I'm back from the toy brand. They have no factory, so a contract maker will build this, 120,000 a year.

They want a battery floor toy for ages three and up: a cartoon rider on a two-wheel balance scooter that looks as if it balances on its wheels. It should run ahead, spin round by itself, play music, light up at its wheels, front and rear, and show four facial expressions.

What they asked for:

- On hard indoor floors with fresh cells: 0.15 to 0.3 m/s ahead, a full spin within 5 s, and a new expression at least every 5 s while it moves.
- It stands by itself, on or off, on a floor that slopes 5 degrees, facing any way. If it runs into a wall, it must not stay on its back.
- It fits a carton space 200 mm wide, 120 mm deep and 250 mm high, and weighs at most 650 g with cells.
- It uses ordinary AA cells (IEC LR6, up to 14.5 x 50.5 mm) and runs 5 hours on a set. The cells can be reached only with a tool, and the screw must stay with its cover.
- A child will lean on the head with 50 N, and pull at a wheel or the handlebar with 90 N. Children will also hold the wheels while it runs, turn them by hand and twist the face. It must work afterwards.
- It has to pass EN 71-1 and EN IEC 62115.

The brand will sell versions that differ in the colour of the rider's hands, with everything else unchanged. The contract line has screwdrivers, small presses, soldering irons and glue dispensers. Its people should not have to adjust anything or line parts up by eye.

---

**What decides the layout**

The toy must stand when it is switched off, so its stability can't depend on power. A tall rider, a 5 degree slope and wall bumps make the position of the weight the first problem. The second is a drive that can be held or turned by hand. I budget 515 g with cells.

**Looking balanced, standing still**

Active balancing would need a tilt sensor and two controlled motors, and the toy would fall over when switched off. I use two 70 mm wheels and a small acetal roller under the nose, 30.8 mm ahead of the axle.

The cells lie behind the axle. Ahead of it they would help the balance, but two cells side by side with their door take 32 mm of floor, and the roller bracket 14. The flat floor ahead of the axle is 35 mm long, so the nose would grow by over 10 mm, and I keep the scooter short.

A steel bar in the nose balances the cells: 60 x 18 x 14 mm, about 116 g, centred 27 mm ahead of the axle. I estimate the whole weight at 6.3 mm ahead of the axle and 53 mm high, so the toy tips back at atan(6.3/53) = 6.8 degrees. Without the bar the lead shrinks to about 1 mm, which fails on any real slope. The head's walls are 1.5 mm, against 2 mm for the body, because they stand so high.

Driven against a wall, the toy rears: its hands touch first, 104 mm up, so a push of 5.6 N x 6.3 mm / 104 mm = 0.34 N lifts the roller, and that takes only 12 mN m at the axle. Its tail meets the floor at some 11 degrees. The weight is then still over 2 mm ahead of the axle, so the toy drops back once the drive stops or reverses.

**One motor for running and spinning**

Two motors would steer both ways, but they need a second four-stage gear train and a second motor driver. The brief asks only for running ahead and spinning. One motor therefore drives the axle and the left wheel. The right wheel sits on a sleeve round the axle. Ahead, two spring pawls take the sleeve along. In reverse they click past, a leaf pawl on the floor holds the sleeve, and the toy swings round that wheel.

A 130-size motor turns at 8,000 rpm on 4.5 V. Stages of 8:36, 10:30, 10:30 and 12:36 give 121.5:1, so the wheel turns at 66 rpm and the toy runs at 0.24 m/s unloaded. The wheels are 131 mm apart, so a spin takes 131/35 = 3.7 wheel turns, or 3.4 s.

At 0.45 mN m the motor gives 0.45 x 121.5 x 0.65 = 35.5 mN m at the axle. Rolling at a resistance of 0.05 needs 5.6 N x 0.05 x 35 mm = 10 mN m. Dragging the roller sideways in a spin adds about 3.

**A drive that can be held**

A stalled motor would put 3 x 121.5 x 0.65 = 237 mN m on the output gear. At its 9 mm pitch radius that is 26 N on a 3 mm wide tooth, near 60 MPa, which is close to what the acetal pinion driving it bears. So the output gear runs loose on the axle, and a spring presses it into a dog with six sloping face teeth. I expect it to slip at 45 to 60 mN m, which cuts the tooth stress to about 15 MPa. The leaf pawl also gives way when the right wheel is forced back. Mating gears alternate between acetal and PA6.

**Four faces from the same axle**

A separate face motor would add weight high up and need a position sensor. Instead, the face is a drum in the hood with four expressions, turned from the axle. A 10-tooth pinion drives a 40-tooth crown gear, whose two opposite pins step a four-slot Geneva wheel. One face takes two axle turns, 1.8 s, and the Geneva's locking disc, with a gap at each pin, holds the drum between steps. With a single pin a face would take four turns, and a reversal that undoes a half-made step could leave 7.3 to 8.6 s without a new one.

A 2.5 mm square steel shaft carries the motion up. It ends between two acetal leaves that pinch its flats. A twisted face clicks on by a quarter turn, at an estimated 12 mN m, and falls back into register.

**Axle and pulls**

The axle is cold-formed bolt steel. It steps down from 3.6 mm toward both ends, so each pressed hub passes freely over the knurls before its own. With 50 N on the middle of the head, each wheel carries up to 28 N, 9.5 mm from the middle of the side wall. That gives 173 MPa in the 2.5 mm end. If one wheel took everything it would be 346 MPa. Hardened to class 8.8, the steel yields at 640 MPa, but the model names no hardening yet, so the drawing must call for it.

A 90 N pull on the left wheel goes through a shoulder of the axle into the dog, whose long hub bears on the ribbed side wall. The shoulder presses on 2.1 mm² of acetal, 42 MPa if the knurl helps nothing. The right wheel hangs on two barbs with about 3 mm² of catch, or 30 MPa. The axle inside the sleeve keeps the barbs from closing.

**Light, sound and cells without moving wires**

Lamps inside the wheels would need sliding contacts. I put them in the body's sides, 8.2 mm behind the axle, where they shine between the spokes into clear polycarbonate domes. Two more sit behind the front and rear lenses. All leads stay in the body. Those of the supply, motor, lamps and 28 mm speaker plug into one board.

At 1.4 W, three cells give 0.31 A, or 1.6 Ah in 5 hours. An alkaline AA gives about 2 Ah at that drain. Two cells would need 2.3 Ah each. The third cell lies above the rear one, and a ribbon pulls it out. The door has a latch and a captive M2 screw in a brass insert. The insert is pressed in from inside against a ledge, so the screw can't pull it out.

**Making 120,000 a year**

This volume pays for injection moulds. Shells, wheels and rider are ABS, with 0.6 degrees of draft on most walls. Hollow shapes such as hood, torso and handlebar split into halves that pull straight, but for a side core where screws enter from below. The hands are separate mouldings, so a colour version changes only them. The nose bar is sawn from bright flat bar and drilled. Contacts are stamped from nickel-plated steel.

**Going together, and coming apart**

The shafts drop into the open gearbox base one after another, and the free gears roll into mesh. The finished drive goes into the lower shell, after the contacts, bar, board and lamps. The rider and handlebar are screwed to the upper shell from below. As that shell comes down, funnels in the deck and drum lead the square shaft into its leaves at any angle. Four corner screws close the body and open it for repair.

**Check against the brief**

- Speed: met by calculation, 0.24 m/s free and about 0.20 at rated load, against 0.15 to 0.3.
- Spin: 3.4 s free, about 4 s at rated load; to be tested on real floors.
- Expressions: met by calculation while it keeps one direction, 1.8 s free and 2.1 s at rated load. To be timed after an unlucky reversal: if it undoes a half-made step, the crown goes half a turn ahead and half a turn back without a new face, which takes 3.6 s free and 4.3 s at rated load. That leaves 0.7 s of the 5 s for the motor's ramps and pause at the reversal. A step undone just before it ends has briefly shown its new face. If that one isn't counted, the wait is a quarter turn longer, 4.6 s free and 5.4 s at rated load. If the timing shows over 5 s, the crown must be geared faster than 10:40. The price of the two pins is that a face stands still for only about 1 s in a straight run.
- Slope: 6.8 degrees against 5, on estimated weights; to be tested. Facing downhill, the right wheel can roll ahead freely, so the toy may swing round. To prevent that, the sleeve needs a drag of over 5.6 N x sin 5° x 35 mm / 2 = 8.5 mN m; whether a swing still counts as standing is a question for the brand.
- Wall: it rears but should drop back; to be tested.
- Size: met, 179.6 x 106.4 x 220 mm in a space of 200 x 120 x 250.
- Mass: met. The pieces add up to about 570 g before wires and the boards' components, over my budget but under 650.
- Running time: to be tested.
- AA cells up to 14.5 x 50.5 mm: met, with 14.7 mm of width for each and 53.1 mm between the contacts for cell and spring.
- Cells behind a tool, with a captive screw: met.
- Music and lights: provided for; loudness and brightness to be tested.
- 50 N on the head: the axle, once hardened, holds by calculation, 346 MPa against 640; the rider and the roller's bracket are to be tested.
- 90 N on a wheel: to be tested, as the left hub's press fit and the right barbs decide it.
- 90 N on the handlebar: to be tested. At the grip's end it bends the bar to 24 MPa and loads one column screw with some 340 N. A pull ahead would put 90 N x 43 mm / 4.2 mm / 2 = 460 N on each screw if the arms took nothing, so their share must be worked out.
- Held wheels and twisted face: slip torques to be tested. No clutch lies between the two wheels, so twisting the right one back against the left loads the pawls directly; that is to be tested too, and if a pawl breaks, the pawl hub needs a slip clutch of its own.
- Both standards: to be tested.
- Hand colours: met.
- Assembly without adjustment: provided for, to be proved on a first run.

Other trade-offs: the toy spins only round its right wheel, the roller skids in turns, and the roller bracket clears the floor by 2.2 mm, so carpet will drag.

design.py (build123d, millimetres) builds the pieces and their assembly, and ends with product, the parts list, where each made piece names the folder of its shop programs. Its other words: bodies: what moves as one, the first standing still; joins: how the copies of a body hold; joints: a tree, each at 0 in the pose drawn; holds_by: the pair that keeps a setting, or hand, or load; flexible: thin and springy; stops: copies that meet at the end of a range; couples: gears, screws, belts and cables; followers: pushed along until they touch; rolls: how it runs on the floor; cables: drawn only; order: each copy with the way it comes from, and how far; show: about six seconds of the product at work; along: threaded on before the wire is fixed; pushed: stays until it is moved on; bends: pressed aside as the other moves; limbs: a latch, tab or flap that bends as part of its piece; yearly: how many are made in a year; spec: the ratings, loads, sizes and flows of such a product; drives: what moves each axis. Part 1 of 3:

FILE: design.py
"""Balancing toy car: a rider on a two-wheel scooter, with lit wheel domes and a face drum of four expressions."""

from math import acos, atan2, cos, degrees, dist, hypot, pi, radians, sin, sqrt, tan

from build123d import *


# Mouldings and screws
WALL = 2
THIN = 1.5
DRAFT = 0.6
SMALL, LARGE = 2.2, 2.6  # tapping screws
SMALL_LENGTH, LARGE_LENGTH, FOOT_LENGTH = 6.5, 8, 10
PILOT = {SMALL: 1.75, LARGE: 2.05}
CLEAR = {SMALL: 2.5, LARGE: 2.9}
BOSS = {SMALL: 4.6, LARGE: 5.4}
RECESS = {SMALL: 4.6, LARGE: 5.2}
PLAY = 0.15  # of a moulded bore on steel, where it is tightest
GATE_R, DIMPLE_D, DIMPLE_H = 4.2, 2.4, 0.3  # a pin gate breaks off in a dimple, under the face of its gear

# Wheels
AXLE_Z = 35
AXLE_D = 2.5
AXLE_X = (-87, 86.5)
WHEEL_X = 65.5
WHEEL_R, WHEEL_HALF = 35, 6.3
TREAD_BLOCKS, TREAD_H, TYRE_WALL = 42, 0.5, 2.3
WHEEL_SCREW_R, WHEEL_SCREWS, WHEEL_SEAT = 29.5, 3, 1.8
SPOKES, WEB_R = 6, 15
DOME_R, DOME_WALL, DOME_FLANGE = 24.5, 2, 1.4
DOME_RINGS = [(0, 1), (16, 6), (31, 12), (46, 18), (61, 18), (76, 18)]  # angle from the pole, facets
DOME_BOSS_Z = 13
SLEEVE_D, SLEEVE_FLATS = 6, 4.6
HUB_IN, HUB_OUT, DRIVE_HUB_OUT = -6, 3.5, 5  # the ends of the wheels' hubs, from the seam
SLEEVE_BARB, BARB_W, BARB_L, PRONG_L, PRONG_SLOT = 0.6, 3.4, 1.8, 7, 1.3  # the sleeve snaps into the right wheel

# Body. Rows: height, half width, half depth, corner radius, and how far the wall leans there
FLOOR_Z, SEAM_Z, DECK_Z = 6.5, AXLE_Z, 56
BODY_W, BODY_D, BODY_R = 57, 47.75, 16
LOWER_ROWS = [(FLOOR_Z, 51.5, 35.3, 14, 90), (7.1, 53.7, 37.5, 14.4, 60), (9.3, 55.4, 39.5, 14.9, 34), (13.3, 56.1, 41.6, 15.3, 24),
              (20.3, 56.5, 44.1, 15.6, 19), (27.5, 56.8, 46.3, 15.8, 14), (SEAM_Z, BODY_W, BODY_D, BODY_R, 0)]
UPPER_ROWS = [(DECK_Z, 49.5, 36.5, 14, 90), (55, 52, 39.6, 14.8, 60), (52, 54.2, 42.9, 15.4, 38), (47, 55.8, 45.6, 15.8, 21),
              (41, 56.6, 47.1, 16, 10), (SEAM_Z, BODY_W, BODY_D, BODY_R, 0)]
GUARD_Y = -1.5
GUARD_PROFILE = [(40, 17), (42.5, 29), (48, 38), (55, 41), (62, 40.5), (69, 39.5), (77, 38.6)]  # along the axle, radius
GUARD_RAKE = 65  # its rim rises from the seam at this angle
CORNERS = [(sx * 47.5, sy * 40) for sx in (-1, 1) for sy in (-1, 1)]
CORNER_SEAT, CORNER_MOUTH, CORNER_RECESS = SEAM_Z - 1.8, 24.6, 5.8
LIP_H, LIP_X = 1.2, (29, 53)
RIB_T, RIB_H = 1.6, 4
FLOOR_RIBS = [(-20.5, -6), (-7.2,)]  # their places along x, and along y
THRUST_Y, THRUST_X, THRUST_Z = 2.6, (40.8, 49.6), (21, 31)  # gussets behind both side walls, which take the axle's thrust
END_PLAY = 0.3  # between each side wall and the hub behind it
DECK_RIBS, DECK_T = [(-24, 24), (-31, 12, 27)], 3  # and the deck's thickness under the rider
GROOVES = [(3.6, 3, 19.2), (9.6, 3, 18.6), (15.6, 3, 17.2), (21.6, 3, 14.5), (27, 1.6, 8.7)]  # x, width, top
GROOVE_DEPTH = 0.6
PAD_X, PAD_Y, PAD_W, PAD_L, PAD_END, PAD_CROWN = 46, -4.2, 10.4, 19.4, 1.5, 3.6
GRILLE = (-35.6, -23.6)
GRILLE_RINGS, GRILLE_HOLE = [(0, 1), (5, 4), (10, 8)], 1.7  # radius, holes
ROLLER_Y, ROLLER_R, ROLLER_W, STUB_D, STUB_X = -30.8, 4, 2.2, 2.2, 4
BRACKET_W, BRACKET_L, BRACKET_Z = 5.6, 14, 2.2
LENS_Z, LENS_W = (22, SEAM_Z), (24, 28)  # bottom and top, and the half widths there
LENS_BACK, LENS_FRONT, LENS_FLANGE, LENS_EAR = 40, 49.2, 1.3, 31
FLUTES, FLUTE_PITCH = 8, 6.6
LENS_NOTCH = (4.6, 4.5)

# A steel bar low in the nose outweighs the cells and the tall rider
WEIGHT_X, WEIGHT_Y, WEIGHT_Z, WEIGHT_HOLE = (-19, 41), (-36, -18), (9.4, 23.4), 6
WEIGHT_RIBS, WEIGHT_RIM = (-15, 35), 14  # the ribs that it lies on, and the top of those round it
WEIGHT_PLAY = (0.4, 0.05)  # in its cradle: at each sawn end, and at each drawn side

# Battery well for three IEC LR6 (AA) cells, 14.5 x 50.5
DOOR_X, DOOR_Y, DOOR_T, DOOR_GAP = (-26.7, 30), (2.6, 34.3), 1.6, 0.25
DOOR_SCREW, DOOR_EAR_D, DOOR_SEAT = (32.8, 11), 6.8, FLOOR_Z + 2
DOOR_EAR_TOP = DOOR_SEAT + 1.7
CAPTIVE_D, CAPTIVE_L, CAPTIVE_THREAD, CAPTIVE_HEAD = 2, 8, 3, (4, 1.6)  # the door's M2 screw has a neck under its head
CAPTIVE_NECK, RETAINER_D, RETAINER_T = 1.5, 4, 0.5  # it is wound once through a retaining washer, which then keeps it in the door
INSERT_D, INSERT_L, INSERT_Z = 3, 4, DOOR_SEAT + CAPTIVE_L - CAPTIVE_THREAD  # it goes in from inside the body, and the screw pulls it onto a ledge
DOOR_TABS, DOOR_TAB_W = (5.5, 31.4), 2.8
LATCH_Y, LATCH_W, LATCH_X, LATCH_TOP, LATCH_BARB = 26, 8, (30.3, 31.4, 33.2, 34.2), FLOOR_Z + 10, 0.7
THUMB_X, THUMB_W, THUMB_RIBS, THUMB_PITCH, THUMB_H = (20.9, 23.2), 7.4, 3, 0.9, 0.3  # the ribbed thumb grip, and its pointed end
LATCH_END, SCOOP_END, SCOOP_Z = 38.3, 44.4, FLOOR_Z + 3
CELL_D, CELL_L, CELL_PITCH = 14.3, 50.3, 14.7
CELL_Y, CELL_Z = 11.1, FLOOR_Z + 9
REAR_Y, DEEP_Z = CELL_Y + CELL_PITCH, CELL_Z + CELL_PITCH
WELL_X, WELL_WALL = (-25.8, 28.7), 1.3
PLATE_T, PLATE_H, PLATE_R = 0.4, 10, 0.25
PLATE_W, PLUS_W = 10, 11  # their slots: the lower ones are wider, so that the deep plates' barbs pass
BRIDGE_W = PLUS_W + CELL_PITCH
PLATE_FIT, BARB, PIP_D, PIP_H = 0.08, 0.2, 2.4, 0.6
TAG_W, TAG_END, TAG_HOLE, TAG_Z, TAG_BEND, TAG_R = 3.2, 12, 1.5, 10.4, 6.5, 0.5  # from the middle of the plate
TAG_K = 0.43
TAG_ARC = pi / 2 * (TAG_R + TAG_K * PLATE_T)
CELL_SPRING_D, CELL_SPRING_WIRE = 4.6, 0.4
CELL_SPRING_L = WELL_X[1] - WELL_X[0] - 2 * PLATE_T - PIP_H - CELL_L
RIBBON_X, RIBBON_W, RIBBON_T = 14, 6, 0.1

# Drive, module 0.5: 8:36, 10:30, 10:30 and 12:36 give 121.5:1
MODULE, PRESSURE, SHIFT, BACKLASH = 0.5, radians(20), 0.4, 0.1
STAGES = [(8, 36), (10, 30), (10, 30), (12, 36)]
CENTRES = [MODULE * (a + b) / 2 for a, b in STAGES]
PIN_D, GEAR_T = 2, 2
PIN_A_Y = -CENTRES[3]
PIN_B_Y = PIN_A_Y - CENTRES[2]
MOTOR_Y = PIN_A_Y - CENTRES[0]
MOTOR_X, MOTOR_D, MOTOR_FLATS, MOTOR_L, MOTOR_SHAFT, MOTOR_TAG = -12, 20.1, 15.1, 25, 2, 6.6  # size 130, with the outline of the FA-130RA
MOTOR_BOSS, MOTOR_CAP_BOSS, MOTOR_OUT = (6.15, 1.7), (9.9, 2.3), (9.4, 3.6)  # the bosses of can and end cap, across and long; how far the shaft stands out at each end
TAG_X = MOTOR_X + MOTOR_L + 4
PINION_X, FIRST_X, SECOND_X, THIRD_X, OUTPUT_X = -14.5, -16, -25, -28.2, -31.9  # the right faces of the gears
PINION_L, OUTPUT_T = 5, 3
BOX_X, BOX_H = -40.5, 10.1  # inside of the gearbox: its left end, and half its height
BOX_REAR = 3.2  # its rear wall stands clear of the clutch spring and of the hub that seats it
OUTPUT_ROOM = 1.9  # beside the output gear, for the clutch's lift and the axle's end play
PIN_A_L, PIN_B_L, PIN_B_X = 30, 18, BOX_X - 0.5  # the short pin starts in the wall, so that it ends short of the motor's shaft
BOX_SCREWS, BOX_PEGS, PEG_D = [(-24, -35.5), (-20, 8), (18.2, -16), (11.5, 6.8)], [(-37, -34.6), (6, -10.6)], 2
BOX_FEET, FOOT_D, FOOT_SPIGOT = [(21.5, -29.5), (-35, 17)], 9, 1  # hollow legs, which sit over the ends of two posts
POST_TOP = WEIGHT_Z[1] + FOOT_SPIGOT
DOG_TEETH, DOG_H, DOG_R, DOG_HUB, DOG_SEAT = 6, 0.8, 5.5, 6, 7
CLUTCH_SPRING_D, CLUTCH_SPRING_WIRE, CLUTCH_SPRING_X = 4.8, 0.5, -14.2  # slim, and guided closely by the axle, as the first gear's teeth pass beside it
RIB_X = (-37.5, -36)  # the rib that carries the left ends of both gear pins
CLUTCH_SPRING_L = CLUTCH_SPRING_X - OUTPUT_X

# One-way drive of the right wheel
RATCHET_X, RATCHET_W, RATCHET_TEETH = 43, 4.5, 12
RATCHET_IN, RATCHET_OUT = (8.45, 9.2), (10.5, 11.3)
PAWL_ROOT, PAWL_TIP, PAWL_T, PAWL_W = 5, -5.3, 0.8, 3  # a straight spring arm, from its root to its tip
PAWL_Y, PAWL_HUB_L, PAWL_TOP = 7.4, 3, RATCHET_W - 0.5
LEAF_X, LEAF_Z, LEAF_W, LEAF_T, LEAF_ROOT, LEAF_FOOT = 45.3, 22.3, 4, 1.2, -17, 2
LEAF_SCREW, LEAF_PEG = -20.5, -26
SLEEVE_SHOULDER = BODY_W - WALL - END_PLAY - RATCHET_X
PAWL_ANGLE = degrees(atan2(PAWL_Y, PAWL_TIP))
LEAF_TOP = AXLE_Z - RATCHET_OUT[0] + 0.1 - LEAF_Z  # the leaf presses 0.25 into the back of a tooth
HOLD_SLOPE = 60

# Face indexer: 10:40 to a four-slot Geneva wheel
FACE_Y = -8
TAKE_OFF_TEETH, CROWN_TEETH, FACES = 10, 40, 4
CROWN_X, CROWN_RIM, CROWN_TOP, CROWN_POST = 11.5, (9.7, 11.2), 11.8, 4.6
GENEVA_C = hypot(CROWN_X, FACE_Y)
GENEVA_CRANK = GENEVA_C * sin(pi / FACES)
GENEVA_AIM = degrees(atan2(-FACE_Y, CROWN_X))  # from the Geneva wheel toward the crown
GENEVA_Z, GENEVA_T, GENEVA_PIN, GENEVA_LOCK, GENEVA_HUB = 47.1, 2, 2, 7.5, 5.8
GENEVA_PIVOT, GENEVA_TOP, DECK_HOLE = 2.6, DECK_Z - 0.2, 7
TAKE_OFF_X, TAKE_OFF_W, TAKE_OFF_HUB, TAKE_OFF_SEAT = CROWN_X - CROWN_RIM[0] + 0.7, 3, 6, 7
CROWN_TIP, CROWN_ROOT, CROWN_SEAT, CROWN_END = 2.25, 3.3, 3.2, 14.3  # heights over the axle
CAP_Z, CAP_T, CAP_SOCKET, CAP_COLLAR = CROWN_END + 0.1, 2, 0.5, 3.2  # the cap leaves the crown 0.1 of lift
CAP_POSTS = [(CROWN_X, 0), (-10, 0)]
SHAFT_W, SHAFT_Z, SHAFT_L, SHAFT_POINT = 2.5, 50.5, 85, 1
SHAFT_PROFILE = [(0, 0), (0.8, 0), (1.8, SHAFT_POINT), (1.8, SHAFT_L - SHAFT_POINT), (0.8, SHAFT_L), (0, SHAFT_L)]

# Axle: it steps down toward both ends, so that each hub passes freely over the knurls before its own, and stops on a shoulder
AXLE_L = AXLE_X[1] - AXLE_X[0]
MIDDLE_D, SEAT_D, JOURNAL_D, GRIP = 3.6, 3.2, 2.9, 0.04  # a hub's bore is GRIP under its seat, and the knurl stands 0.15 over it
DOG_X, PAWL_HUB_X = OUTPUT_X - OUTPUT_T, RATCHET_X - PAWL_HUB_L
# From the left: x, and the diameter there; the cones lead the hubs onto their seats
AXLE_STEPS = [(AXLE_X[0], AXLE_D - 0.6), (AXLE_X[0] + 0.5, AXLE_D), (DOG_X - DOG_SEAT - 1, AXLE_D), (DOG_X - DOG_SEAT, SEAT_D), (DOG_X, SEAT_D), (DOG_X, MIDDLE_D),
              (CLUTCH_SPRING_X, MIDDLE_D), (CLUTCH_SPRING_X, SEAT_D), (CLUTCH_SPRING_X + TAKE_OFF_SEAT, SEAT_D), (CLUTCH_SPRING_X + TAKE_OFF_SEAT + 0.5, JOURNAL_D),
              (PAWL_HUB_X, JOURNAL_D), (PAWL_HUB_X, AXLE_D), (AXLE_X[1] - 0.5, AXLE_D), (AXLE_X[1], AXLE_D - 0.6)]
AXLE_PROFILE = [(0, 0), *[(d / 2, AXLE_X[1] - x) for x, d in reversed(AXLE_STEPS)], (0, AXLE_L)]
# Straight knurls, in x: under the left wheel, the clutch dog, the take-off pinion and the pawl hub
AXLE_KNURLS = [(-WHEEL_X - DRIVE_HUB_OUT + 0.5, -WHEEL_X - HUB_IN - 0.5), (DOG_X - DOG_SEAT + 0.5, DOG_X - 0.5),
               (CLUTCH_SPRING_X + 0.5, CLUTCH_SPRING_X + TAKE_OFF_SEAT - 0.5), (PAWL_HUB_X + 0.5, RATCHET_X + RATCHET_W - 0.7)]

# Handlebar and hands
BAR_Y, BAR_Z, BAR_HALF = -43, 99, 42.7
GRIP_R, CAP_R, CAP_X, COLLAR_R, COLLAR_X = 5.3, 6.3, 35.8, 6.8, 15.6
COLUMN_W, COLUMN_D, BAR_WALL = 15, 8.4, 1.6
COLUMN_SCREW, COLUMN_PLUG = 3.2, 7
BADGE_H, BADGE_OUT, BADGE_BACK = 13, 7.4, 5.2
HAND_X, HAND_T, HAND_PEG, WRIST_W, WRIST_T, WRIST_L = 28, 4.6, 3, 5, 2.8, 11
FINGERS, FINGER_FAN, FINGER_R, FINGER_REACH, PALM_Y = 5, 36, 2, 5.2, -2.2

ARM_Z = BAR_Z + GRIP_R + WRIST_T / 2
SHOULDER_R, CUFF_R, ARM_L, ARM_PEG = 8.5, 5.4, 29.2, 6
SKIN, HEAD_WALL = 2, 1.5  # the head is kept light, as it stands high over the axle
LEG_X, LEG_R, SHOE_R, SHOE_L = 10.5, 8, 9.5, 9
FOOT_SCREWS, FOOT_PILOT = {1: (LEG_X, -13), -1: (15, 2.9)}, FOOT_LENGTH - DECK_T + 0.6  # in the toes, and in the heels
CHEST_R, HEM_R = 19, 27
TORSO_SCREWS = [(-11, 29), (11, 29)]
NECK_R, NECK_Z, NECK_FLANGE = 8.5, (120.4, 124.3, 126.1), 10.5
HEAD_Z, DRUM_R, HOOD_R, WINDOW_R = 165, 39.5, 44, 28
BOBBLES = [(-28, 41.5, 13.5), (28, 41.5, 13.5), (-42, -24, 9.5), (42, -24, 9.5)]  # buns and pigtails: x, z, radius
KNOT_R, KNOT_Z, KNOT_END = 15, 6, 62
TRUNNION_R, TRUNNION_Z, TOP_STUB_R, SHELF_Z = 6.5, -48, 2.5, 38.5
HUB_W, HUB_T, HUB_Z, HUB_R, HUB_BORE = 7.4, 1.6, -45, 3.9, 3.7  # the square foot of the click hub, and the neck over it
CLICK_L, CLICK_W, CLICK_T, CLICK_LAND, CLICK_PRESS = 11, 5, 1.6, 1.5, 0.25  # its two leaves, which pinch the square shaft
RELIEF = 0.6
# Eyes, brows and mouths, each a bent oval: across, up, half width, half height, bend
SMILING = [(-12, 5, 4.5, 6.5, 0), (12, 5, 4.5, 6.5, 0), (-12, 16.5, 4.5, 0.9, -1.6), (12, 16.5, 4.5, 0.9, -1.6), (0, -15, 9, 2, 4.5)]
WINKING = [(-12, 5, 4.5, 6.5, 0), (12, 6, 5.5, 1.2, -3), (-12, 16.5, 4.5, 0.9, -1.6), (12, 13.5, 4.5, 0.9, -1.6), (0, -15, 7.5, 4, 3.5)]
SURPRISED = [(-12, 5, 5.5, 5.5, 0), (12, 5, 5.5, 5.5, 0), (-11, 18.5, 4.5, 0.9, -2.4), (11, 18.5, 4.5, 0.9, -2.4), (0, -15, 4, 5.5, 0)]
SLEEPY = [(-12, 2, 5.5, 1.2, 3), (12, 2, 5.5, 1.2, 3), (-12, 12, 4.5, 0.9, -0.6), (12, 12, 4.5, 0.9, -0.6), (0, -13, 5, 1.3, -2)]
NOSE = (0, -4, 2.4, 1.8, 0)

SPEAKER_D, SPEAKER_Z = 28, FLOOR_Z + 4
BOARD_AT, BOARD_W, BOARD_L, BOARD_T, BOARD_HOLES = (8, -7.2, 14), 64, 18, 1.6, [(-28.5, 0), (28.5, -5.5)]
BOARD_RESTS = (14.3, 39)  # ribs under the board, in x
LAMP_X, LAMP_W, LAMP_T, LAMP_RIBS, LAMP_PADS = (-3, 11), 10, 1.2, (2.4, 8.2), [(8.9, -1.8), (8.9, 1.8)]
# JST connectors: pitch, length beyond the end pins, width, the pin row's offset from the middle, height, height with the plug, pin length, drill
JST = {"PH": (2, 1.95, 4.5, 0.55, 6, 8, 3.4, 0.75), "ZH": (1.5, 1.5, 3.5, 0.45, 4.5, 5.6, 2.7, 0.73)}
PLUGS = {"Supply": ("PH", 2), "Motor": ("PH", 3), "Speaker": ("ZH", 3), "Lamp": ("ZH", 2)}  # only the lamps' plugs fit each other's sockets
# Sockets of the main board: kind, and the middle of the pin row
SOCKETS = {"supply": ("Supply", (27, 6)), "motor": ("Motor", (20.5, -5)), "speaker": ("Speaker", (-6, 6)),
           "right lamp": ("Lamp", (18, 6)), "left lamp": ("Lamp", (1.5, 6)), "rear lamp": ("Lamp", (11, 6)), "front lamp": ("Lamp", (11, -5))}
FORK_AT, FORK_W, FORK_SLOT, FORK_Z = (36, 3.7), 6.6, 1.3, (22.5, 31)  # holds the leads that pass under the axle
LED_D, LED_PITCH = 3, 2.54
WHEEL_LAMP, LENS_LAMP = (53.8, 8.2), (38.9, 28.5)  # x and y; y and z
SWITCH_L, SWITCH_W, SWITCH_H, SWITCH_TRAVEL, SWITCH_PINS, SWITCH_LEVER = 12.7, 6.9, 8, 4, 4.7, (4, 3)
STUB_AT, STUB_W, STUB_END = 37.8, 3, 50.7  # the slider's stub, switched off
STUB_SLOT = (STUB_W + SWITCH_TRAVEL + 0.8, STUB_W + 0.4)
SWITCH_AT = (STUB_AT + SWITCH_TRAVEL / 2, 23, SEAM_Z + STUB_W / 2 + 0.05)
SOCKET_Y = (SWITCH_AT[1] + SWITCH_H + 1, SWITCH_AT[1] + SWITCH_H + 4)
FLANGE_X, FLANGE_Y, FLANGE_Z, FLANGE_PLAY = (-9.2, 3.8), (43.4, 44.8), -4.5, 0.1  # the slider's flange reaches down into a groove behind the wall
FLANGE_BEVEL = (2, 0.6)  # along and across its right end, which runs into the body's rounded corner

UP = (Align.CENTER, Align.CENTER, Align.MIN)
DOWN = (Align.CENTER, Align.CENTER, Align.MAX)
CUT = Mode.SUBTRACT
FRONT = Plane.XZ  # heights on this plane run toward the front


def plan(*boxes, r=0):
    """A sketch of rectangles, each x0, x1, y0, y1."""
    with BuildSketch() as sketch:
        for x0, x1, y0, y1 in boxes:
            with Locations(((x0 + x1) / 2, (y0 + y1) / 2)):
                RectangleRounded(abs(x1 - x0), abs(y1 - y0), r) if r else Rectangle(abs(x1 - x0), abs(y1 - y0))
    return sketch.sketch


def outline(*points):
    """A sketch inside a chain of points; a list of two points is an arc through the first to the second."""
    edges, last = [], points[0]
    for step in (*points[1:], points[0]):
        if isinstance(step, list):
            edges.append(Edge.make_three_point_arc(last, *step))
        elif dist(step, last) > 1e-6:
            edges.append(Edge.make_line(last, step))
        last = step[1] if isinstance(step, list) else step
    with BuildSketch() as sketch:
        add(Face(Wire(edges)))
    return sketch.sketch


def rise(sketch, z0, z1, draft=DRAFT, mode=Mode.ADD, on=Plane.XY):
    """Extrudes a sketch from height z0 to z1, up or down, narrowing by the draft."""
    solids = extrude(sketch, abs(z1 - z0), taper=draft, mode=Mode.PRIVATE).solids()
    add([on.location * Pos(0, 0, z0) * (s if z1 > z0 else s.mirror(Plane.XY)) for s in solids], mode=mode)


def pins(points, z0, z1, d, draft=DRAFT, mode=Mode.ADD, on=Plane.XY):
    """Round bosses, d across at height z0 and narrowing toward z1."""
    h = abs(z1 - z0)
    with Locations(*[on.location * Location((x, y, z0), (0 if z1 > z0 else 180, 0, 0)) for x, y in points]):
        Cone(d / 2, d / 2 - h * tan(radians(draft)), h, align=UP, mode=mode) if draft else Cylinder(d / 2, h, align=UP, mode=mode)


def holes(points, z0, z1, d, draft=0, on=Plane.XY):
    pins(points, z0, z1, d, draft, CUT, on)


def pilots(points, z0, z1, screw, on=Plane.XY):
    """Cored holes for tapping screws, which enter at z0."""
    holes(points, z0, z1, PILOT[screw] + 0.06, DRAFT, on)


def turned(*points, mode=Mode.ADD, on=Plane.XY):
    """Revolves an outline of radii and heights about the plane's normal."""
    add(on.location * revolve(Plane.XZ * outline(*points), Axis.Z, mode=Mode.PRIVATE), mode=mode)


def polar(r, angle):
    return r * cos(radians(angle)), r * sin(radians(angle))


def both(x, y):
    return [(-x, y), (x, y)]


def around(centre, width):
    return centre - width / 2, centre + width / 2


def grown(span, by):
    return span[0] - by, span[1] + by


# ---- Body ----

def even(rows, count=11):
    """Rows at even steps up the wall, on curves that pass through the given ones and never overshoot them."""
    steps = [dist(a[:3], b[:3]) for a, b in zip(rows, rows[1:])]
    rates = [[(v - u) / h for u, v in zip(a, b)] for a, b, h in zip(rows, rows[1:], steps)]
    slopes = [rates[0], *([2 * p * q / (p + q) if p * q > 0 else 0 for p, q in zip(a, b)] for a, b in zip(rates, rates[1:])), rates[-1]]
    for i in range(count):
        s, k = i * sum(steps) / (count - 1), 0
        while k < len(steps) - 1 and s > steps[k]:
            s, k = s - steps[k], k + 1
        t, h = s / steps[k], steps[k]
        yield [(1 + 2 * t) * (1 - t) ** 2 * a + t * (1 - t) ** 2 * h * p + t * t * (3 - 2 * t) * b + t * t * (t - 1) * h * q for a, b, p, q in zip(rows[k], rows[k + 1], slopes[k], slopes[k + 1])]


def hull(rows, inset=0):
    """The skin of a shell, or a surface that far inside it, which runs past the seam."""
    way = 1 if rows[0][0] < SEAM_Z else -1
    inside = [(z + way * inset * (sin(radians(lean)) if lean else 0.1), *(size - inset * cos(radians(lean)) for size in sizes)) for z, *sizes, lean in rows]
    with BuildPart() as part:
        for z, w, d, r in even(inside):
            with BuildSketch(Plane.XY.offset(z)):
                RectangleRounded(2 * w, 2 * d, r)
        loft()
    return part.part


def guards(inset=0):
    """The two wheel guards, solid."""
    with BuildPart() as part:
        with BuildSketch(Plane.XY.offset(AXLE_Z)):
            with BuildLine():
                crest = Spline([(x + inset * lean, GUARD_Y + r - inset * sqrt(1 - lean**2)) for (x, r), lean in zip(GUARD_PROFILE, (0.99, 0.95, 0.68, 0.1, 0, 0, 0))])
                Polyline(crest @ 0, ((crest @ 0).X, GUARD_Y), ((crest @ 1).X, GUARD_Y), crest @ 1)
            make_face()
        revolve(axis=Axis((0, GUARD_Y, AXLE_Z), (1, 0, 0)), revolution_arc=180)
        mirror(about=Plane.YZ)
    return part.part


def under_rim():
    """All that lies under the upper shell's rim, which is level on the body and raked at the guards."""
    x, z = polar(60, GUARD_RAKE)
    with BuildPart() as part:
        rise(outline((-BODY_W - x, 0), (BODY_W + x, 0), (BODY_W + x, SEAM_Z + z), (BODY_W, SEAM_Z), (-BODY_W, SEAM_Z), (-BODY_W - x, SEAM_Z + z)), -90, 90, 0, on=FRONT)
    return part.part


def well(grow=0, bottom=FLOOR_Z - 1):
    """The room of the three cells: two behind the door, and one deeper over the rear one."""
    r, lean = CELL_PITCH / 2 + grow, tan(radians(DRAFT))
    with BuildPart() as part:
        rise(outline((CELL_Y - r - (CELL_Z - bottom) * lean, bottom), (REAR_Y + r + (DEEP_Z - bottom) * lean, bottom), (REAR_Y + r, DEEP_Z), [(REAR_Y, DEEP_Z + r), (REAR_Y - r, DEEP_Z)],
                     (REAR_Y - r - (CELL_PITCH - r) * lean, CELL_Z + r), (CELL_Y, CELL_Z + r), [(CELL_Y - r * sqrt(0.5), CELL_Z + r * sqrt(0.5)), (CELL_Y - r, CELL_Z)]),
             *grown(WELL_X, grow + 1), 0, on=Plane.YZ)
        rise(plan((*grown(WELL_X, grow + 0.27), -10, 50)), bottom, DEEP_Z + r + 1, 0.55, Mode.INTERSECT)  # the end walls back the plates, and take the least draft
    return part.part


def door_outline(grow=0):
    with BuildSketch() as sketch:
        add(plan((*grown(DOOR_X, grow), *grown(DOOR_Y, grow)), r=1 + grow))
        add(plan((DOOR_X[1] - 1, DOOR_SCREW[0], *around(DOOR_SCREW[1], DOOR_EAR_D + 2 * grow)), (DOOR_X[1] - 1, LATCH_X[1] + grow, *around(LATCH_Y, LATCH_W + 2 * grow))))
        with Locations(DOOR_SCREW):
            Circle(DOOR_EAR_D / 2 + grow)
    return sketch.sketch


def scoop(grow=0):
    """The ramp that leads a finger to the latch."""
    x0, x1, half, top = LATCH_X[0] - DOOR_GAP, SCOOP_END + grow, LATCH_W / 2 + DOOR_GAP + grow, SCOOP_Z + grow
    with BuildPart() as part:
        with BuildSketch(Plane.XY.offset(FLOOR_Z - 1)) as mouth:
            add(outline((x0, LATCH_Y - half), (LATCH_END, LATCH_Y - half), (x1, LATCH_Y - half + 1.2), (x1, LATCH_Y + half - 1.2), (LATCH_END, LATCH_Y + half), (x0, LATCH_Y + half)))
            fillet(mouth.vertices().group_by(Axis.X)[-1], 1.5 + grow)
        extrude(amount=top - FLOOR_Z + 1)
        rise(outline((x0 - 1, 0), (x1 + 1, 0), (x1 + 1, FLOOR_Z + grow - 0.2), [((LATCH_END + x1) / 2 + 1, top - 1.1), (LATCH_END + 0.5, top)], (LATCH_END + 0.5, top + 1), (x0 - 1, top + 1)), 0, -BODY_D, 0, Mode.INTERSECT, FRONT)
    return part.part


def pads(inset=0):
    """The two crowned pads under the floor, or the hollows in them."""
    y0, y1 = around(PAD_Y, PAD_L + 1)
    end, top = FLOOR_Z - PAD_END + inset + 0.2, FLOOR_Z + (WALL + 0.5 if inset else 0.5)
    with BuildPart() as part:
        rise(outline((y0, top), (y0, end), [(PAD_Y, FLOOR_Z - PAD_CROWN + inset), (y1, end)], (y1, top)), -BODY_W, BODY_W, 0, on=Plane.YZ)
        rise(plan(*[(*around(s * PAD_X, PAD_W - 2 * inset), *around(PAD_Y, PAD_L - 2 * inset)) for s in (-1, 1)], r=0.8), top, 0, 1.5, Mode.INTERSECT)
    return part.part


def lips(grow=0):
    """The stepped joint of the shells, round the four corners."""
    with BuildSketch() as sketch:
        RectangleRounded(2 * BODY_W - 2.1 + 2 * grow, 2 * BODY_D - 2.1 + 2 * grow, BODY_R - 1.05 + grow)
        RectangleRounded(2 * (BODY_W - WALL - grow), 2 * (BODY_D - WALL - grow), BODY_R - WALL - grow, mode=CUT)
        add(plan(*[(s * (LIP_X[0] - grow), s * (LIP_X[1] + grow), -60, 60) for s in (-1, 1)]), mode=Mode.INTERSECT)
        add(plan((LIP_X[0] - 1, SWITCH_AT[0] + 7 - grow, 0, 60)), mode=CUT)
    return sketch.sketch


def lens_windows():
    with BuildPart() as part:
        for s in (-1, 1):
            rise(outline((-LENS_W[0], LENS_Z[0]), (LENS_W[0], LENS_Z[0]), (LENS_W[1], SEAM_Z), (LENS_W[1], SEAM_Z + 2), (-LENS_W[1], SEAM_Z + 2), (-LENS_W[1], SEAM_Z)), s * LENS_BACK, s * (BODY_D + 2), 0, on=FRONT)
    return part.part


def side_notches():
    """The halves of the axle's bearings and of the wheel lamps' holes, in the seam."""
    holes([(0, AXLE_Z)], -BODY_W + 3, -BODY_W - 1, AXLE_D + 0.2, on=Plane.YZ)
    holes([(0, AXLE_Z)], BODY_W - 3, BODY_W + 1, SLEEVE_D + 0.25, on=Plane.YZ)
    for s in (-1, 1):
        holes([(WHEEL_LAMP[1], AXLE_Z)], s * (BODY_W - 3), s * (BODY_W + 1), LED_D + 0.2, on=Plane.YZ)


LAMPS = [Plane((s * WHEEL_LAMP[0], WHEEL_LAMP[1], AXLE_Z), (0, 1, 0), (s, 0, 0)) for s in (1, -1)]
LAMPS += [Plane((0, s * LENS_LAMP[0], LENS_LAMP[1]), (s, 0, 0), (0, s, 0)) for s in (1, -1)]
# Contact plates: which end of the well, y and z. Both rear cells have their springs on the left, so that the deep one can swing past the other's contacts
CELL_PLATES, BRIDGE_AT, PLUS_AT = [(0, REAR_Y, DEEP_Z), (1, REAR_Y, DEEP_Z), (1, CELL_Y, CELL_Z)], (0, CELL_Y + CELL_PITCH / 2, CELL_Z), (1, REAR_Y, CELL_Z)
PLATE_SLOTS = [*[(*at, PLATE_W) for at in CELL_PLATES], (*BRIDGE_AT, BRIDGE_W), (*PLUS_AT, PLUS_W)]
TAG_SLOT_TOP = CELL_Z + TAG_BEND + TAG_R + PLATE_T + 0.2
FOOT_BOLTS = [point for x, y in FOOT_SCREWS.values() for point in both(x, FACE_Y + y)]
BOARD_SCREWS = [(BOARD_AT[0] + x, BOARD_AT[1] + y) for x, y in BOARD_HOLES]


def ribs(places, x_span, y_span):
    return plan(*[(*around(x, RIB_T), *y_span) for x in places[0]], *[(*x_span, *around(y, RIB_T)) for y in places[1]])


def well_rails():
    """Slotted rails on the well's end walls; the contact plates slide up into them."""
    with BuildPart() as part:
        for end, y, z, width in PLATE_SLOTS:
            x, way = WELL_X[end], 1 - 2 * end
            rise(plan(*[(x - way * 1.3, x + way * (1.6 if y == CELL_Y else 1.7), edge - s * 1.3, edge + s * 1.1) for edge, s in zip(around(y, width), (1, -1))]), (CELL_Z if y == CELL_Y else DEEP_Z) + 8, z - PLATE_H / 2 - 0.3)
        for end, y, z, width in PLATE_SLOTS:
            x, way = WELL_X[end], 1 - 2 * end
            rise(plan((x - way * 2, x + way * (PLATE_T + 0.04), *around(y, width))), FLOOR_Z, z + PLATE_H / 2, 0, CUT)
        add(well(WELL_WALL / 2), mode=Mode.INTERSECT)
    return part.part


def thrust_gussets():
    """Two ribs behind each side wall; they step back to clear the ratchet."""
    (x0, x1), (z0, z1) = THRUST_X, THRUST_Z
    with BuildPart() as part:
        for start, top in ((x0, z0), (x1, z1)):
            rise(plan(*[(sx * start, sx * BODY_W, *around(sy * THRUST_Y, RIB_T + 0.4)) for sx in (-1, 1) for sy in (-1, 1)]), FLOOR_Z - PAD_CROWN, top)
    return part.part


def weight_cradle():
    """Ribs that the nose weight lies on and between; one of them holds the roller's slot."""
    (x0, x1), (y0, y1) = grown(WEIGHT_X, WEIGHT_PLAY[0]), grown(WEIGHT_Y, WEIGHT_PLAY[1])
    with BuildPart() as part:
        rise(plan(*[(*around(x, RIB_T), -BODY_D, y1 + 1) for x in WEIGHT_RIBS], (*around(0, BRACKET_W), -BODY_D, ROLLER_Y + BRACKET_L / 2)), FLOOR_Z, WEIGHT_Z[0])
        rise(plan((x0 - 1.75, x1 + 2.15, y1, y1 + RIB_T), (x0 - 1.75, x0, GRILLE[1] - 2, y1), (x1, x1 + 2.15, LEAF_SCREW - 1, y1), (x1, x1 + 4.65, *around(y0 + 5, RIB_T)),
                  *[(*around(x, RIB_T), -BODY_D, y0) for x in WEIGHT_RIBS]), FLOOR_Z, WEIGHT_RIM - 0.5)
    return part.part


def make_lower_shell():
    inner_floor, gx, gy = FLOOR_Z + WALL, *GRILLE
    with BuildPart() as shell:
        # What stands inside
        pins(CORNERS, FLOOR_Z, SEAM_Z, CORNER_RECESS + 3.1)
        pins(BOX_FEET, FLOOR_Z, POST_TOP, BOSS[LARGE] + 0.4)
        fx, fy = BOX_FEET[1]
        rise(plan((fx - 8, WELL_X[0], *around(fy, RIB_T + 0.2)), (*around(fx, RIB_T + 0.2), *around(fy, 16))), FLOOR_Z, WEIGHT_Z[1] - 1)  # the weight itself braces the other post
        add([weight_cradle(), thrust_gussets()])
        rise(plan(*[(*around(x, RIB_T), WEIGHT_Y[1] + 1, CELL_Y) for x in BOARD_RESTS]), FLOOR_Z, BOARD_AT[2])
        pins(BOARD_SCREWS, FLOOR_Z, BOARD_AT[2], BOSS[SMALL] + 0.2)
        pins([(LEAF_X, LEAF_SCREW)], FLOOR_Z, LEAF_Z, BOSS[SMALL] + 0.3)
        pins([(LEAF_X, LEAF_PEG)], FLOOR_Z, LEAF_Z, 3.4)
        pins([(LEAF_X, LEAF_PEG)], LEAF_Z, LEAF_Z + LEAF_FOOT, 1.8)
        rise(plan((*around(LEAF_X, RIB_T + 0.3), LEAF_PEG, LEAF_SCREW)), FLOOR_Z, LEAF_Z - 1)
        rise(plan((*around(FORK_AT[0], FORK_W), *around(FORK_AT[1], RIB_T + 0.5))), FLOOR_Z, FORK_Z[1])
        rise(plan((*around(FORK_AT[0], FORK_SLOT + 0.2), *around(FORK_AT[1], 4))), FORK_Z[1], FORK_Z[0], mode=CUT)
        pins([DOOR_SCREW], FLOOR_Z, INSERT_Z + INSERT_L, INSERT_D + 3.6)
        pins([DOOR_SCREW], FLOOR_Z, DOOR_EAR_TOP + 1.3, DOOR_EAR_D + 3.2)
        turned((12, FLOOR_Z), (SPEAKER_D / 2 + 1.7, FLOOR_Z), (SPEAKER_D / 2 + 1.6, SPEAKER_Z + 2), (SPEAKER_D / 2 + 0.15, SPEAKER_Z + 2), (SPEAKER_D / 2 + 0.1, SPEAKER_Z), (12.1, SPEAKER_Z), on=Plane.XY.shift_origin((gx, gy, 0)))
        rise(plan(*[(sx * (LENS_EAR - 2), sx * (LENS_EAR + 1.8), sy * (LENS_BACK - 1.8), sy * (LENS_BACK + LENS_FLANGE + 1.8)) for sx in (-1, 1) for sy in (-1, 1)]), inner_floor + 0.5, SEAM_Z - 2)
        rise(plan(*[(sx * (LENS_EAR - 3), sx * (LENS_EAR + 0.2), sy * (LENS_BACK - 0.2), sy * (LENS_BACK + LENS_FLANGE + 0.2)) for sx in (-1, 1) for sy in (-1, 1)]), SEAM_Z - 1, LENS_Z[0], mode=CUT)
        for lamp in LAMPS:
            back, out = (2.1, 3) if lamp.z_dir.X else (3.7 if lamp.z_dir.Y > 0 else 1.65, 1.4)
            posts = [[lamp.from_local_coords((x + s * 1.05, 0, z)) for s, z in ((-1, -LAMP_T - back), (1, out))] for x in LAMP_RIBS]
            rise(plan(*[(a.X, b.X, a.Y, b.Y) for a, b in posts]), FLOOR_Z, lamp.origin.Z - LAMP_W / 2 + 2)
        with Locations(*LAMPS), Locations((sum(LAMP_X) / 2, 0, 0)):
            Box(LAMP_X[1] - LAMP_X[0], LAMP_W, LAMP_T + 0.2, align=DOWN, mode=CUT)
        sx, sy, sz = SWITCH_AT
        rise(plan(*[(*around(sx + x, 2.1), sy - 1.9, sy + SWITCH_H + 1.9) for x in (-3.4, 3.4)]), FLOOR_Z, sz - 2.7)
        # End stops, each with a lead-in; the left one hangs on the well's wall, and ends short of the ledge that the door's barbs catch on
        for side, start, end in ((-1, LATCH_X[3] - 0.2, WELL_X[1] + 0.5), (1, sx + 3.4, sx + SWITCH_L / 2 + 4.5)):
            x, top = sx + side * (SWITCH_L / 2 + 0.1), sz + 1
            with BuildPart():
                rise(plan((start, end, *around(sy + SWITCH_H - 1.8, RIB_T + 0.5))), FLOOR_Z, top)
                rise(outline((sx, FLOOR_Z), (sx, sz - SWITCH_W / 2), (x, sz - SWITCH_W / 2), (x + side * 0.05, top - 1.2), (x + side * 0.9, top), (end, top), (end, FLOOR_Z)), 0, -BODY_D, 0, Mode.INTERSECT, FRONT)
        rise(plan((*around(sx, SWITCH_L), sy - 0.05, sy + SWITCH_H + 0.05)), SEAM_Z, sz - SWITCH_W / 2, 0, CUT)
        groove_x, groove_y = grown((STUB_AT + FLANGE_X[0], STUB_AT + FLANGE_X[1] - 1 + SWITCH_TRAVEL), 0.2), grown(FLANGE_Y, FLANGE_PLAY)
        rise(plan((LENS_EAR - 2, groove_x[1] + 1, groove_y[0] - RIB_T, groove_y[0]), (LENS_EAR - 2, groove_x[1], groove_y[1], BODY_D)), SEAM_Z, FLOOR_Z, -DRAFT)
        add(scoop(1.4))
        rise(plan((*grown(DOOR_X, 1.6), *grown(DOOR_Y, 1.6)), r=2), FLOOR_Z, inner_floor + 1.3)
        rise(ribs(FLOOR_RIBS, (FLOOR_RIBS[0][0], BOARD_RESTS[1]), (WEIGHT_Y[1] + 1, CELL_Y)), FLOOR_Z, inner_floor + RIB_H - 1)
        add(well(WELL_WALL, FLOOR_Z))
        with BuildPart(mode=Mode.INTERSECT):
            add(hull(LOWER_ROWS, WALL / 2))
            rise(plan((-52, 52, -32, 32), (-40, 40, -40, 40)), SEAM_Z - 1, DECK_Z, 0)
            add(pads(THIN / 2))

        # The skin
        with BuildPart():
            add(hull(LOWER_ROWS))
            add(hull(LOWER_ROWS, WALL), mode=CUT)
        with BuildPart(mode=CUT):  # grooves on both slopes
            for x, w, top in GROOVES:
                rise(plan(*[(*around(s * x, w), FLOOR_Z - 1, top) for s in (-1, 1)], r=0.5), -BODY_D, BODY_D, 0, on=FRONT)
            rise(plan((-40, 40, -LOWER_ROWS[0][2] - 0.8, LOWER_ROWS[0][2] + 0.8)), 0, SEAM_Z, 0, CUT)
            with Locations((0, 0, -GROOVE_DEPTH)):
                add(hull(LOWER_ROWS, GROOVE_DEPTH * 1.4), mode=CUT)
        rise(lips(), SEAM_Z, SEAM_Z + LIP_H, 0)
        add(pads())
        with BuildPart(mode=CUT):
            add(pads(THIN))
            holes([GRILLE], 0, SEAM_Z, SPEAKER_D + 3.6)
            add(thrust_gussets(), mode=CUT)
        rise(plan((*around(0, BRACKET_W + 0.2), *around(ROLLER_Y, BRACKET_L + 0.2)), r=1), FLOOR_Z + 1.2, BRACKET_Z, 1)
        rise(plan((*around(0, 2 * STUB_X + 0.6), *around(ROLLER_Y, 5)), r=0.8), FLOOR_Z + 0.5, BRACKET_Z, 1)
        for length, top in ((BRACKET_L - 2.8, FLOOR_Z + 1), (ROLLER_R + 1.5, WEIGHT_Z[0] + 1)):  # the slot is open over the roller's crown, where the weight closes it
            rise(plan((*around(0, ROLLER_W + 0.7), *around(ROLLER_Y, length))), BRACKET_Z, top, 1, CUT)
        mouth, throat = around(ROLLER_Y, STUB_D + 0.6), around(ROLLER_Y, STUB_D - 0.3)
        rise(outline((mouth[0], BRACKET_Z - 0.1), (mouth[1], BRACKET_Z - 0.1), (throat[1], ROLLER_R - 0.75), [(ROLLER_Y, ROLLER_R + STUB_D / 2 + 0.1), (throat[0], ROLLER_R - 0.75)]),
             -STUB_X - 1, STUB_X + 1, 0, CUT, Plane.YZ)  # the roller's stubs snap in here
        add(lens_windows(), mode=CUT)
        holes([(gx + x, gy + y) for r, n in GRILLE_RINGS for x, y in (polar(r, 360 * k / n) for k in range(n))], FLOOR_Z - 1, inner_floor + 1, GRILLE_HOLE)
        side_notches()
        rise(plan((*groove_x, *groove_y)), SEAM_Z, sz + FLANGE_Z - 0.2, 0, CUT)

        # Battery well, door seat and finger scoop
        add(well(), mode=CUT)
        add(well_rails())
        rise(door_outline(DOOR_GAP), FLOOR_Z - 1, FLOOR_Z + DOOR_T, 0, CUT)
        holes([DOOR_SCREW], FLOOR_Z, DOOR_EAR_TOP, DOOR_EAR_D + 2 * DOOR_GAP)
        rise(plan((WELL_X[1], DOOR_SCREW[0], *around(DOOR_SCREW[1], 5.4))), FLOOR_Z, DOOR_EAR_TOP, 0, CUT)
        add(scoop(), mode=CUT)
        rise(plan((LATCH_X[0] - DOOR_GAP, LATCH_X[3] + 0.1, *around(LATCH_Y, LATCH_W + 2 * DOOR_GAP))), FLOOR_Z, LATCH_TOP + 1, mode=CUT)
        rise(plan(*[(DOOR_X[0] - DOOR_GAP, WELL_X[0], *around(y, DOOR_TAB_W + 0.6)) for y in DOOR_TABS]), FLOOR_Z, inner_floor + 1.6, 0, CUT)
        rise(plan(*[(DOOR_X[0] - 3, DOOR_X[0], *around(y, DOOR_TAB_W + 0.6)) for y in DOOR_TABS]), inner_floor, inner_floor + 1.6, 0, CUT)
        for end, y, z in CELL_PLATES:  # the solder tags come through the roof, and the bent one through the end wall
            rise(plan((WELL_X[end], WELL_X[end] + 1 - 2 * end, *around(y, TAG_W + 0.4))), z + PLATE_H / 2 - 1, z + TAG_END, 0, CUT)
        rise(plan((WELL_X[1] - 0.3, LATCH_X[1], *around(REAR_Y, TAG_W + 0.8))), FLOOR_Z, TAG_SLOT_TOP, mode=CUT)

        # Screw holes
        holes(CORNERS, FLOOR_Z, CORNER_SEAT, CORNER_RECESS, DRAFT)
        for x, y in CORNERS:  # each mouth is opened outward, where it would leave a feather edge
            rise(Pos(x, y) * Rot(0, 0, degrees(atan2(2 * y, x))) * plan((0, 6, *around(0, 3.8))), FLOOR_Z, CORNER_MOUTH, mode=CUT)
        holes(CORNERS, CORNER_SEAT, SEAM_Z, CLEAR[LARGE])
        pilots(BOX_FEET, POST_TOP, POST_TOP - 10, LARGE)
        pilots(BOARD_SCREWS, BOARD_AT[2], inner_floor, SMALL)
        pilots([(LEAF_X, LEAF_SCREW)], LEAF_Z, inner_floor, SMALL)
        holes([DOOR_SCREW], DOOR_EAR_TOP, INSERT_Z, CAPTIVE_D + 0.8, 4)  # room for the screw's thread when it is undone; it narrows to the insert's ledge
        holes([DOOR_SCREW], INSERT_Z, INSERT_Z + INSERT_L, INSERT_D)
    return shell.part


def pedestal(inset=0):
    """The nose that the handlebar stands on, or the hollow in it."""
    with BuildPart() as part:
        with BuildSketch(Plane.XY.offset(DECK_Z - inset * 1.25)):
            with Locations((0, BAR_Y)):
                SlotOverall(COLUMN_W - 2 * inset, COLUMN_D - 2 * inset)
        with BuildSketch(Plane.XY.offset(SEAM_Z + 2)):
            with Locations((0, BAR_Y)):
                SlotOverall(COLUMN_W + 3 - 2 * inset, COLUMN_D + 0.4 - 2 * inset)
        loft()
    return part.part


def make_upper_shell():
    ceiling, (sx, sy, sz) = DECK_Z - WALL, SWITCH_AT
    with BuildPart() as shell:
        # What hangs inside
        pins(CORNERS, DECK_Z, SEAM_Z, BOSS[LARGE] + 0.3)
        rise(plan(*[(s * (BODY_W - 2.1), s * (BODY_W + 0.45), -45, 45) for s in (-1, 1)]), 78, SEAM_Z)  # the walls behind the wheels
        rise(plan((*around(sx, SWITCH_L), *around(sy + SWITCH_H / 2, 1.9))), 70, sz + SWITCH_W / 2 + 0.05)  # keeps the switch down in its cradle
        rise(ribs(DECK_RIBS, (-30, 30), (-BODY_D, BODY_D)), DECK_Z, ceiling - RIB_H)
        rise(plan((*DECK_RIBS[0], *DECK_RIBS[1][:2])), DECK_Z, DECK_Z - DECK_T)
        with BuildPart(mode=Mode.INTERSECT):
            add([hull(UPPER_ROWS, WALL / 2), guards(WALL / 2)])

        # The skin
        with BuildPart():
            add([hull(UPPER_ROWS), guards(), pedestal()])
            add([hull(UPPER_ROWS, WALL), guards(WALL), pedestal(BAR_WALL)], mode=CUT)
        add(under_rim(), mode=CUT)
        rise(lips(0.1), SEAM_Z, SEAM_Z + LIP_H + 0.15, 0, CUT)
        rise(plan((*around(sx, STUB_SLOT[0]), BODY_D - 3, BODY_D + 1)), SEAM_Z, SEAM_Z + STUB_SLOT[1], 0, CUT)
        side_notches()

        # A funnel that passes the face shaft and clears the Geneva wheel's hub, room for the indexer's screws, and screw holes
        r = DECK_HOLE / 2
        turned((0, DECK_Z - DECK_T), (r + DECK_T - 0.8, DECK_Z - DECK_T), (r, DECK_Z - 0.8), (r, DECK_Z), (0, DECK_Z), mode=CUT, on=Plane.XY.shift_origin((0, FACE_Y, 0)))
        holes(CAP_POSTS, DECK_Z - DECK_T, ceiling, RECESS[SMALL] + 1)
        holes([*both(COLUMN_SCREW, BAR_Y), *FOOT_BOLTS], DECK_Z - DECK_T, DECK_Z, CLEAR[LARGE])
        pilots(CORNERS, SEAM_Z, SEAM_Z + 12, LARGE)
    return shell.part

def make_battery_door():
    x0, x1, x2, x3 = LATCH_X
    inner_floor, catch = FLOOR_Z + WALL, SCOOP_Z + 1.5
    with BuildPart() as door:
        rise(door_outline(), FLOOR_Z, FLOOR_Z + DOOR_T, 0)
        pins([DOOR_SCREW], FLOOR_Z, DOOR_EAR_TOP, DOOR_EAR_D, 0)
        holes([DOOR_SCREW], FLOOR_Z, DOOR_SEAT, RECESS[SMALL])
        holes([DOOR_SCREW], FLOOR_Z, DOOR_EAR_TOP, CAPTIVE_D + 0.2)
        holes([DOOR_SCREW], DOOR_EAR_TOP, DOOR_EAR_TOP - RETAINER_T, RETAINER_D - 0.04)
        rise(outline((THUMB_X[0], LATCH_Y), *[(THUMB_X[1], y) for y in around(LATCH_Y, THUMB_W)]), FLOOR_Z, FLOOR_Z - THUMB_H, 0)
        rise(plan(*[(*around(THUMB_X[1] + k * THUMB_PITCH, THUMB_PITCH / 2), *around(LATCH_Y, THUMB_W)) for k in range(1, THUMB_RIBS + 1)]), FLOOR_Z, FLOOR_Z - THUMB_H, 0)
        for y in DOOR_TABS:
            rise(outline((DOOR_X[0], FLOOR_Z + 1), (DOOR_X[0] + 1.2, FLOOR_Z + 1), (DOOR_X[0] + 1.1, inner_floor + 1.2), (DOOR_X[0] - 2.2, inner_floor + 1.2), (DOOR_X[0] - 2.2, inner_floor + 0.3), (DOOR_X[0], inner_floor + 0.1)),
                 *around(-y, DOOR_TAB_W), 0, on=FRONT)
        # The latch: a U spring, a finger pad, and a barb at each side of it
        mid, bend = (x1 + x2) / 2, LATCH_TOP - 2
        with BuildPart():
            rise(outline((x0, FLOOR_Z), (x1, FLOOR_Z), (x1 + 0.1, bend), [(mid, bend + 0.8), (x2 - 0.1, bend)], (x2, FLOOR_Z), (x3, FLOOR_Z), (x3 - 0.1, bend), [(mid, bend + 1.85), (x0 + 0.1, bend)]),
                 *around(-LATCH_Y, LATCH_W), 0, on=FRONT)
            rise(plan((x0 - 1, x3 + 1, *around(LATCH_Y, LATCH_W))), FLOOR_Z, LATCH_TOP, mode=Mode.INTERSECT)
        rise(plan((x2, LATCH_END, *around(LATCH_Y, 5.3)), r=0.7), FLOOR_Z, FLOOR_Z + 1.4, 0)
        for s in (-1, 1):
            rise(outline((x3 - 0.3, catch), (x3 + LATCH_BARB, catch), (x3 + LATCH_BARB, catch + 0.5), (x3 - 0.3, catch + 3)), -LATCH_Y + s * 2.75, -LATCH_Y + s * 3.85, 0, on=FRONT)
    return door.part


def make_nose_weight():
    """The gearbox's front post passes through it, and that post's screw clamps it down."""
    with BuildPart() as weight:
        rise(plan((*WEIGHT_X, *WEIGHT_Y)), *WEIGHT_Z, 0)
        holes(BOX_FEET[:1], *WEIGHT_Z, WEIGHT_HOLE)
    return weight.part


def make_roller():
    with BuildPart() as roller:
        Cylinder(ROLLER_R, ROLLER_W)
        fillet(roller.edges().filter_by(GeomType.CIRCLE), 0.9)
        Cylinder(STUB_D / 2, 2 * STUB_X)
    return roller.part


def lens_body(inset=0, back=LENS_BACK):
    """The fluted bulge of a lens, or the hollow in it: each flute swells both ways."""
    cusp, swell = (LENS_FRONT - 0.5, 0.5) if not inset else (LENS_FRONT - 0.5 - inset, -1.1)
    edge = FLUTES * FLUTE_PITCH / 2
    flutes = [[(-edge + (k + 0.5) * FLUTE_PITCH, -cusp - swell), (-edge + (k + 1) * FLUTE_PITCH, -cusp)] for k in range(FLUTES)]
    (z0, z1), (w0, w1) = grown(LENS_Z, -0.05 - inset), (w - 0.1 - inset * 1.1 for w in LENS_W)
    with BuildPart() as part:
        rise(outline((-w0, z0), (w0, z0), (w1, z1), (-w1, z1)), back, LENS_FRONT + 1, 1, on=FRONT)
        rise(outline((-edge - 3, 1 - back), (-edge - 3, 3 - cusp), (-edge, -cusp), *flutes, (edge + 3, 3 - cusp), (edge + 3, 1 - back)), 0, DECK_Z, 0, Mode.INTERSECT)
    return part.part


def lens_notch():
    """Lets the lamp in from above."""
    with BuildPart() as part:
        rise(plan((*around(0, LENS_NOTCH[0]), LENS_LAMP[1], SEAM_Z + 1)), LENS_BACK, LENS_BACK + LENS_NOTCH[1], 1, on=FRONT)
    return part.part


def make_lens():
    with BuildPart() as lens:
        add(lens_body())
        rise(plan((-LENS_EAR, LENS_EAR, *grown(LENS_Z, -0.05))), LENS_BACK, LENS_BACK + LENS_FLANGE, 0, on=FRONT)
        add(lens_body(THIN, LENS_BACK - 0.5), mode=CUT)
        add(lens_notch(), mode=CUT)
    return lens.part


def make_switch_slider():
    """A stub with a long flange that runs in the lower shell's groove and keeps it square, and a socket for the switch's lever."""
    with BuildPart() as slider:
        rise(plan((*around(0, STUB_W), SOCKET_Y[0] + 1, STUB_END), (*FLANGE_X, *FLANGE_Y)), *around(0, STUB_W), 0)
        fillet(slider.edges().filter_by(Axis.Z).group_by(Axis.Y)[-1], 0.5)
        with BuildPart() as skirt:
            rise(plan((FLANGE_X[0], FLANGE_X[1] - 1, *FLANGE_Y)), -STUB_W / 2, FLANGE_Z, 0)
            chamfer(skirt.edges().group_by(Axis.Z)[0], 0.4)
        x, y = FLANGE_X[1], FLANGE_Y[1]
        rise(outline((x - FLANGE_BEVEL[0], y), (x, y - FLANGE_BEVEL[1]), (x, y)), FLANGE_Z, STUB_W / 2, 0, CUT)
        rise(plan((-3.2, 3.2, SOCKET_Y[0], SOCKET_Y[1] + 1.2)), -2.5, 2.5, 0)
        rise(plan((*around(0, SWITCH_LEVER[0] - 0.06), *SOCKET_Y)), *around(0, SWITCH_LEVER[1] - 0.06), 0, CUT)
    return slider.part


# ---- Wheels: the seam lies at z = 0, and +z points away from the body ----

WHEEL_BOLTS = [polar(WHEEL_SCREW_R, 90 + 360 * k / WHEEL_SCREWS) for k in range(WHEEL_SCREWS)]


def tyre(way):
    """Half of the tread with its side wall, and the ring that clamps the dome."""
    r, h, ring = WHEEL_R - TREAD_H, way * WHEEL_HALF, DOME_R + 0.2
    grip = DOME_FLANGE if way > 0 else 0
    turned((r, 0), (r - 0.1, h - way * 0.8), [(r - 0.34, h - way * 0.23), (r - 0.9, h)], (ring + 0.1, h), (ring, grip), (ring + 1.5, grip), (ring + 1.6, h - way * WALL),
           (r - TYRE_WALL - 0.1, h - way * WALL), (r - TYRE_WALL, 0))
    with BuildPart(mode=Mode.PRIVATE) as block:  # a bar across the tread, with a tab at the seam
        rise(outline((-1.9, 0), (2, 0), (1.9, way * 2), (0, way * 3.1), (-0.1, h), (-1.8, h)), r - 1, WHEEL_R + 1, 0, on=Plane.YZ)
        turned((r - 0.8, 0), (WHEEL_R, 0), (WHEEL_R - 0.1, h - way * 0.9), (r - 0.8, h - way * 0.1), mode=Mode.INTERSECT)
    with PolarLocations(0, TREAD_BLOCKS):
        add(block.part)


def make_wheel_outer():
    r = WHEEL_R - TREAD_H - TYRE_WALL
    with BuildPart() as half:
        tyre(1)
        turned((r - 0.3, 0), (r + 1.25, 0), (r + 1.25, LIP_H + 0.1), (r - 0.3, LIP_H + 0.1), mode=CUT)
        pins(WHEEL_BOLTS, WHEEL_HALF - 1, 0, BOSS[SMALL] - 0.1)
        holes(WHEEL_BOLTS, 0, SMALL_LENGTH - WHEEL_SEAT + 0.5, PILOT[SMALL])
    return half.part


def spoked_half():
    """What the inner halves of both wheels share: all but the hub."""
    r = WHEEL_R - TREAD_H - TYRE_WALL
    tyre(-1)
    turned((r, 0), (r + 1, 0), (r + 1, LIP_H), (r, LIP_H))
    pins(WHEEL_BOLTS, -WHEEL_HALF, 0, 7.4)
    for k in range(SPOKES):  # the lamp shines between them
        rise(Rot(0, 0, 360 * k / SPOKES) * plan((2, DOME_R + 1, -0.9, 0.9)), 0, -4, 1)
    turned((WEB_R, 0), (DOME_R + 1, 0), (DOME_R + 1, -WALL), (WEB_R + 0.1, -WALL))
    holes(WHEEL_BOLTS, -WHEEL_HALF, -WHEEL_SEAT, RECESS[SMALL], DRAFT)
    holes(WHEEL_BOLTS, -WHEEL_SEAT, 0, CLEAR[SMALL])


def make_wheel_inner():
    """Of the right wheel: the ratchet sleeve's flats drive its hub, and the sleeve's barbs catch behind it."""
    with BuildPart() as half:
        spoked_half()
        for end in (HUB_IN, HUB_OUT):
            pins([(0, 0)], 0, end, SLEEVE_D + 3.4, 1)
        rise(sleeve_end(0.05), HUB_IN, HUB_OUT, mode=CUT)
        rise(sleeve_end(0.35), HUB_IN, HUB_IN + 0.5, 30, CUT)
    return half.part


def make_drive_wheel_half():
    """Of the left wheel: its long hub is pressed on the axle's knurl."""
    with BuildPart() as half:
        spoked_half()
        for end in (HUB_IN, DRIVE_HUB_OUT):
            pins([(0, 0)], 0, end, AXLE_D + 4.5, 1)
        bore(AXLE_D - GRIP / 2, HUB_IN, DRIVE_HUB_OUT)
    return half.part


def sleeve_end(grow=0):
    with BuildSketch() as sketch:
        Circle(SLEEVE_D / 2 - 0.1 + grow)
        Rectangle(SLEEVE_D + 1, SLEEVE_FLATS + 2 * grow, mode=Mode.INTERSECT)
    return sketch.sketch


def gem(r):
    """A half ball ground to six-sided facets, r from its centre."""
    stone = Solid.make_cone(r + 0.3, r - 0.6, r + 3, Plane.XY.offset(-1))
    for ring, (angle, count) in enumerate(DOME_RINGS):
        out, up = polar(1, 90 - angle)
        for k in range(count):
            way = Vector(*polar(out, 360 * (k + ring % 2 / 2) / count), up)
            stone = stone.split(Plane(way * r, z_dir=way), Keep.BOTTOM)
    return stone
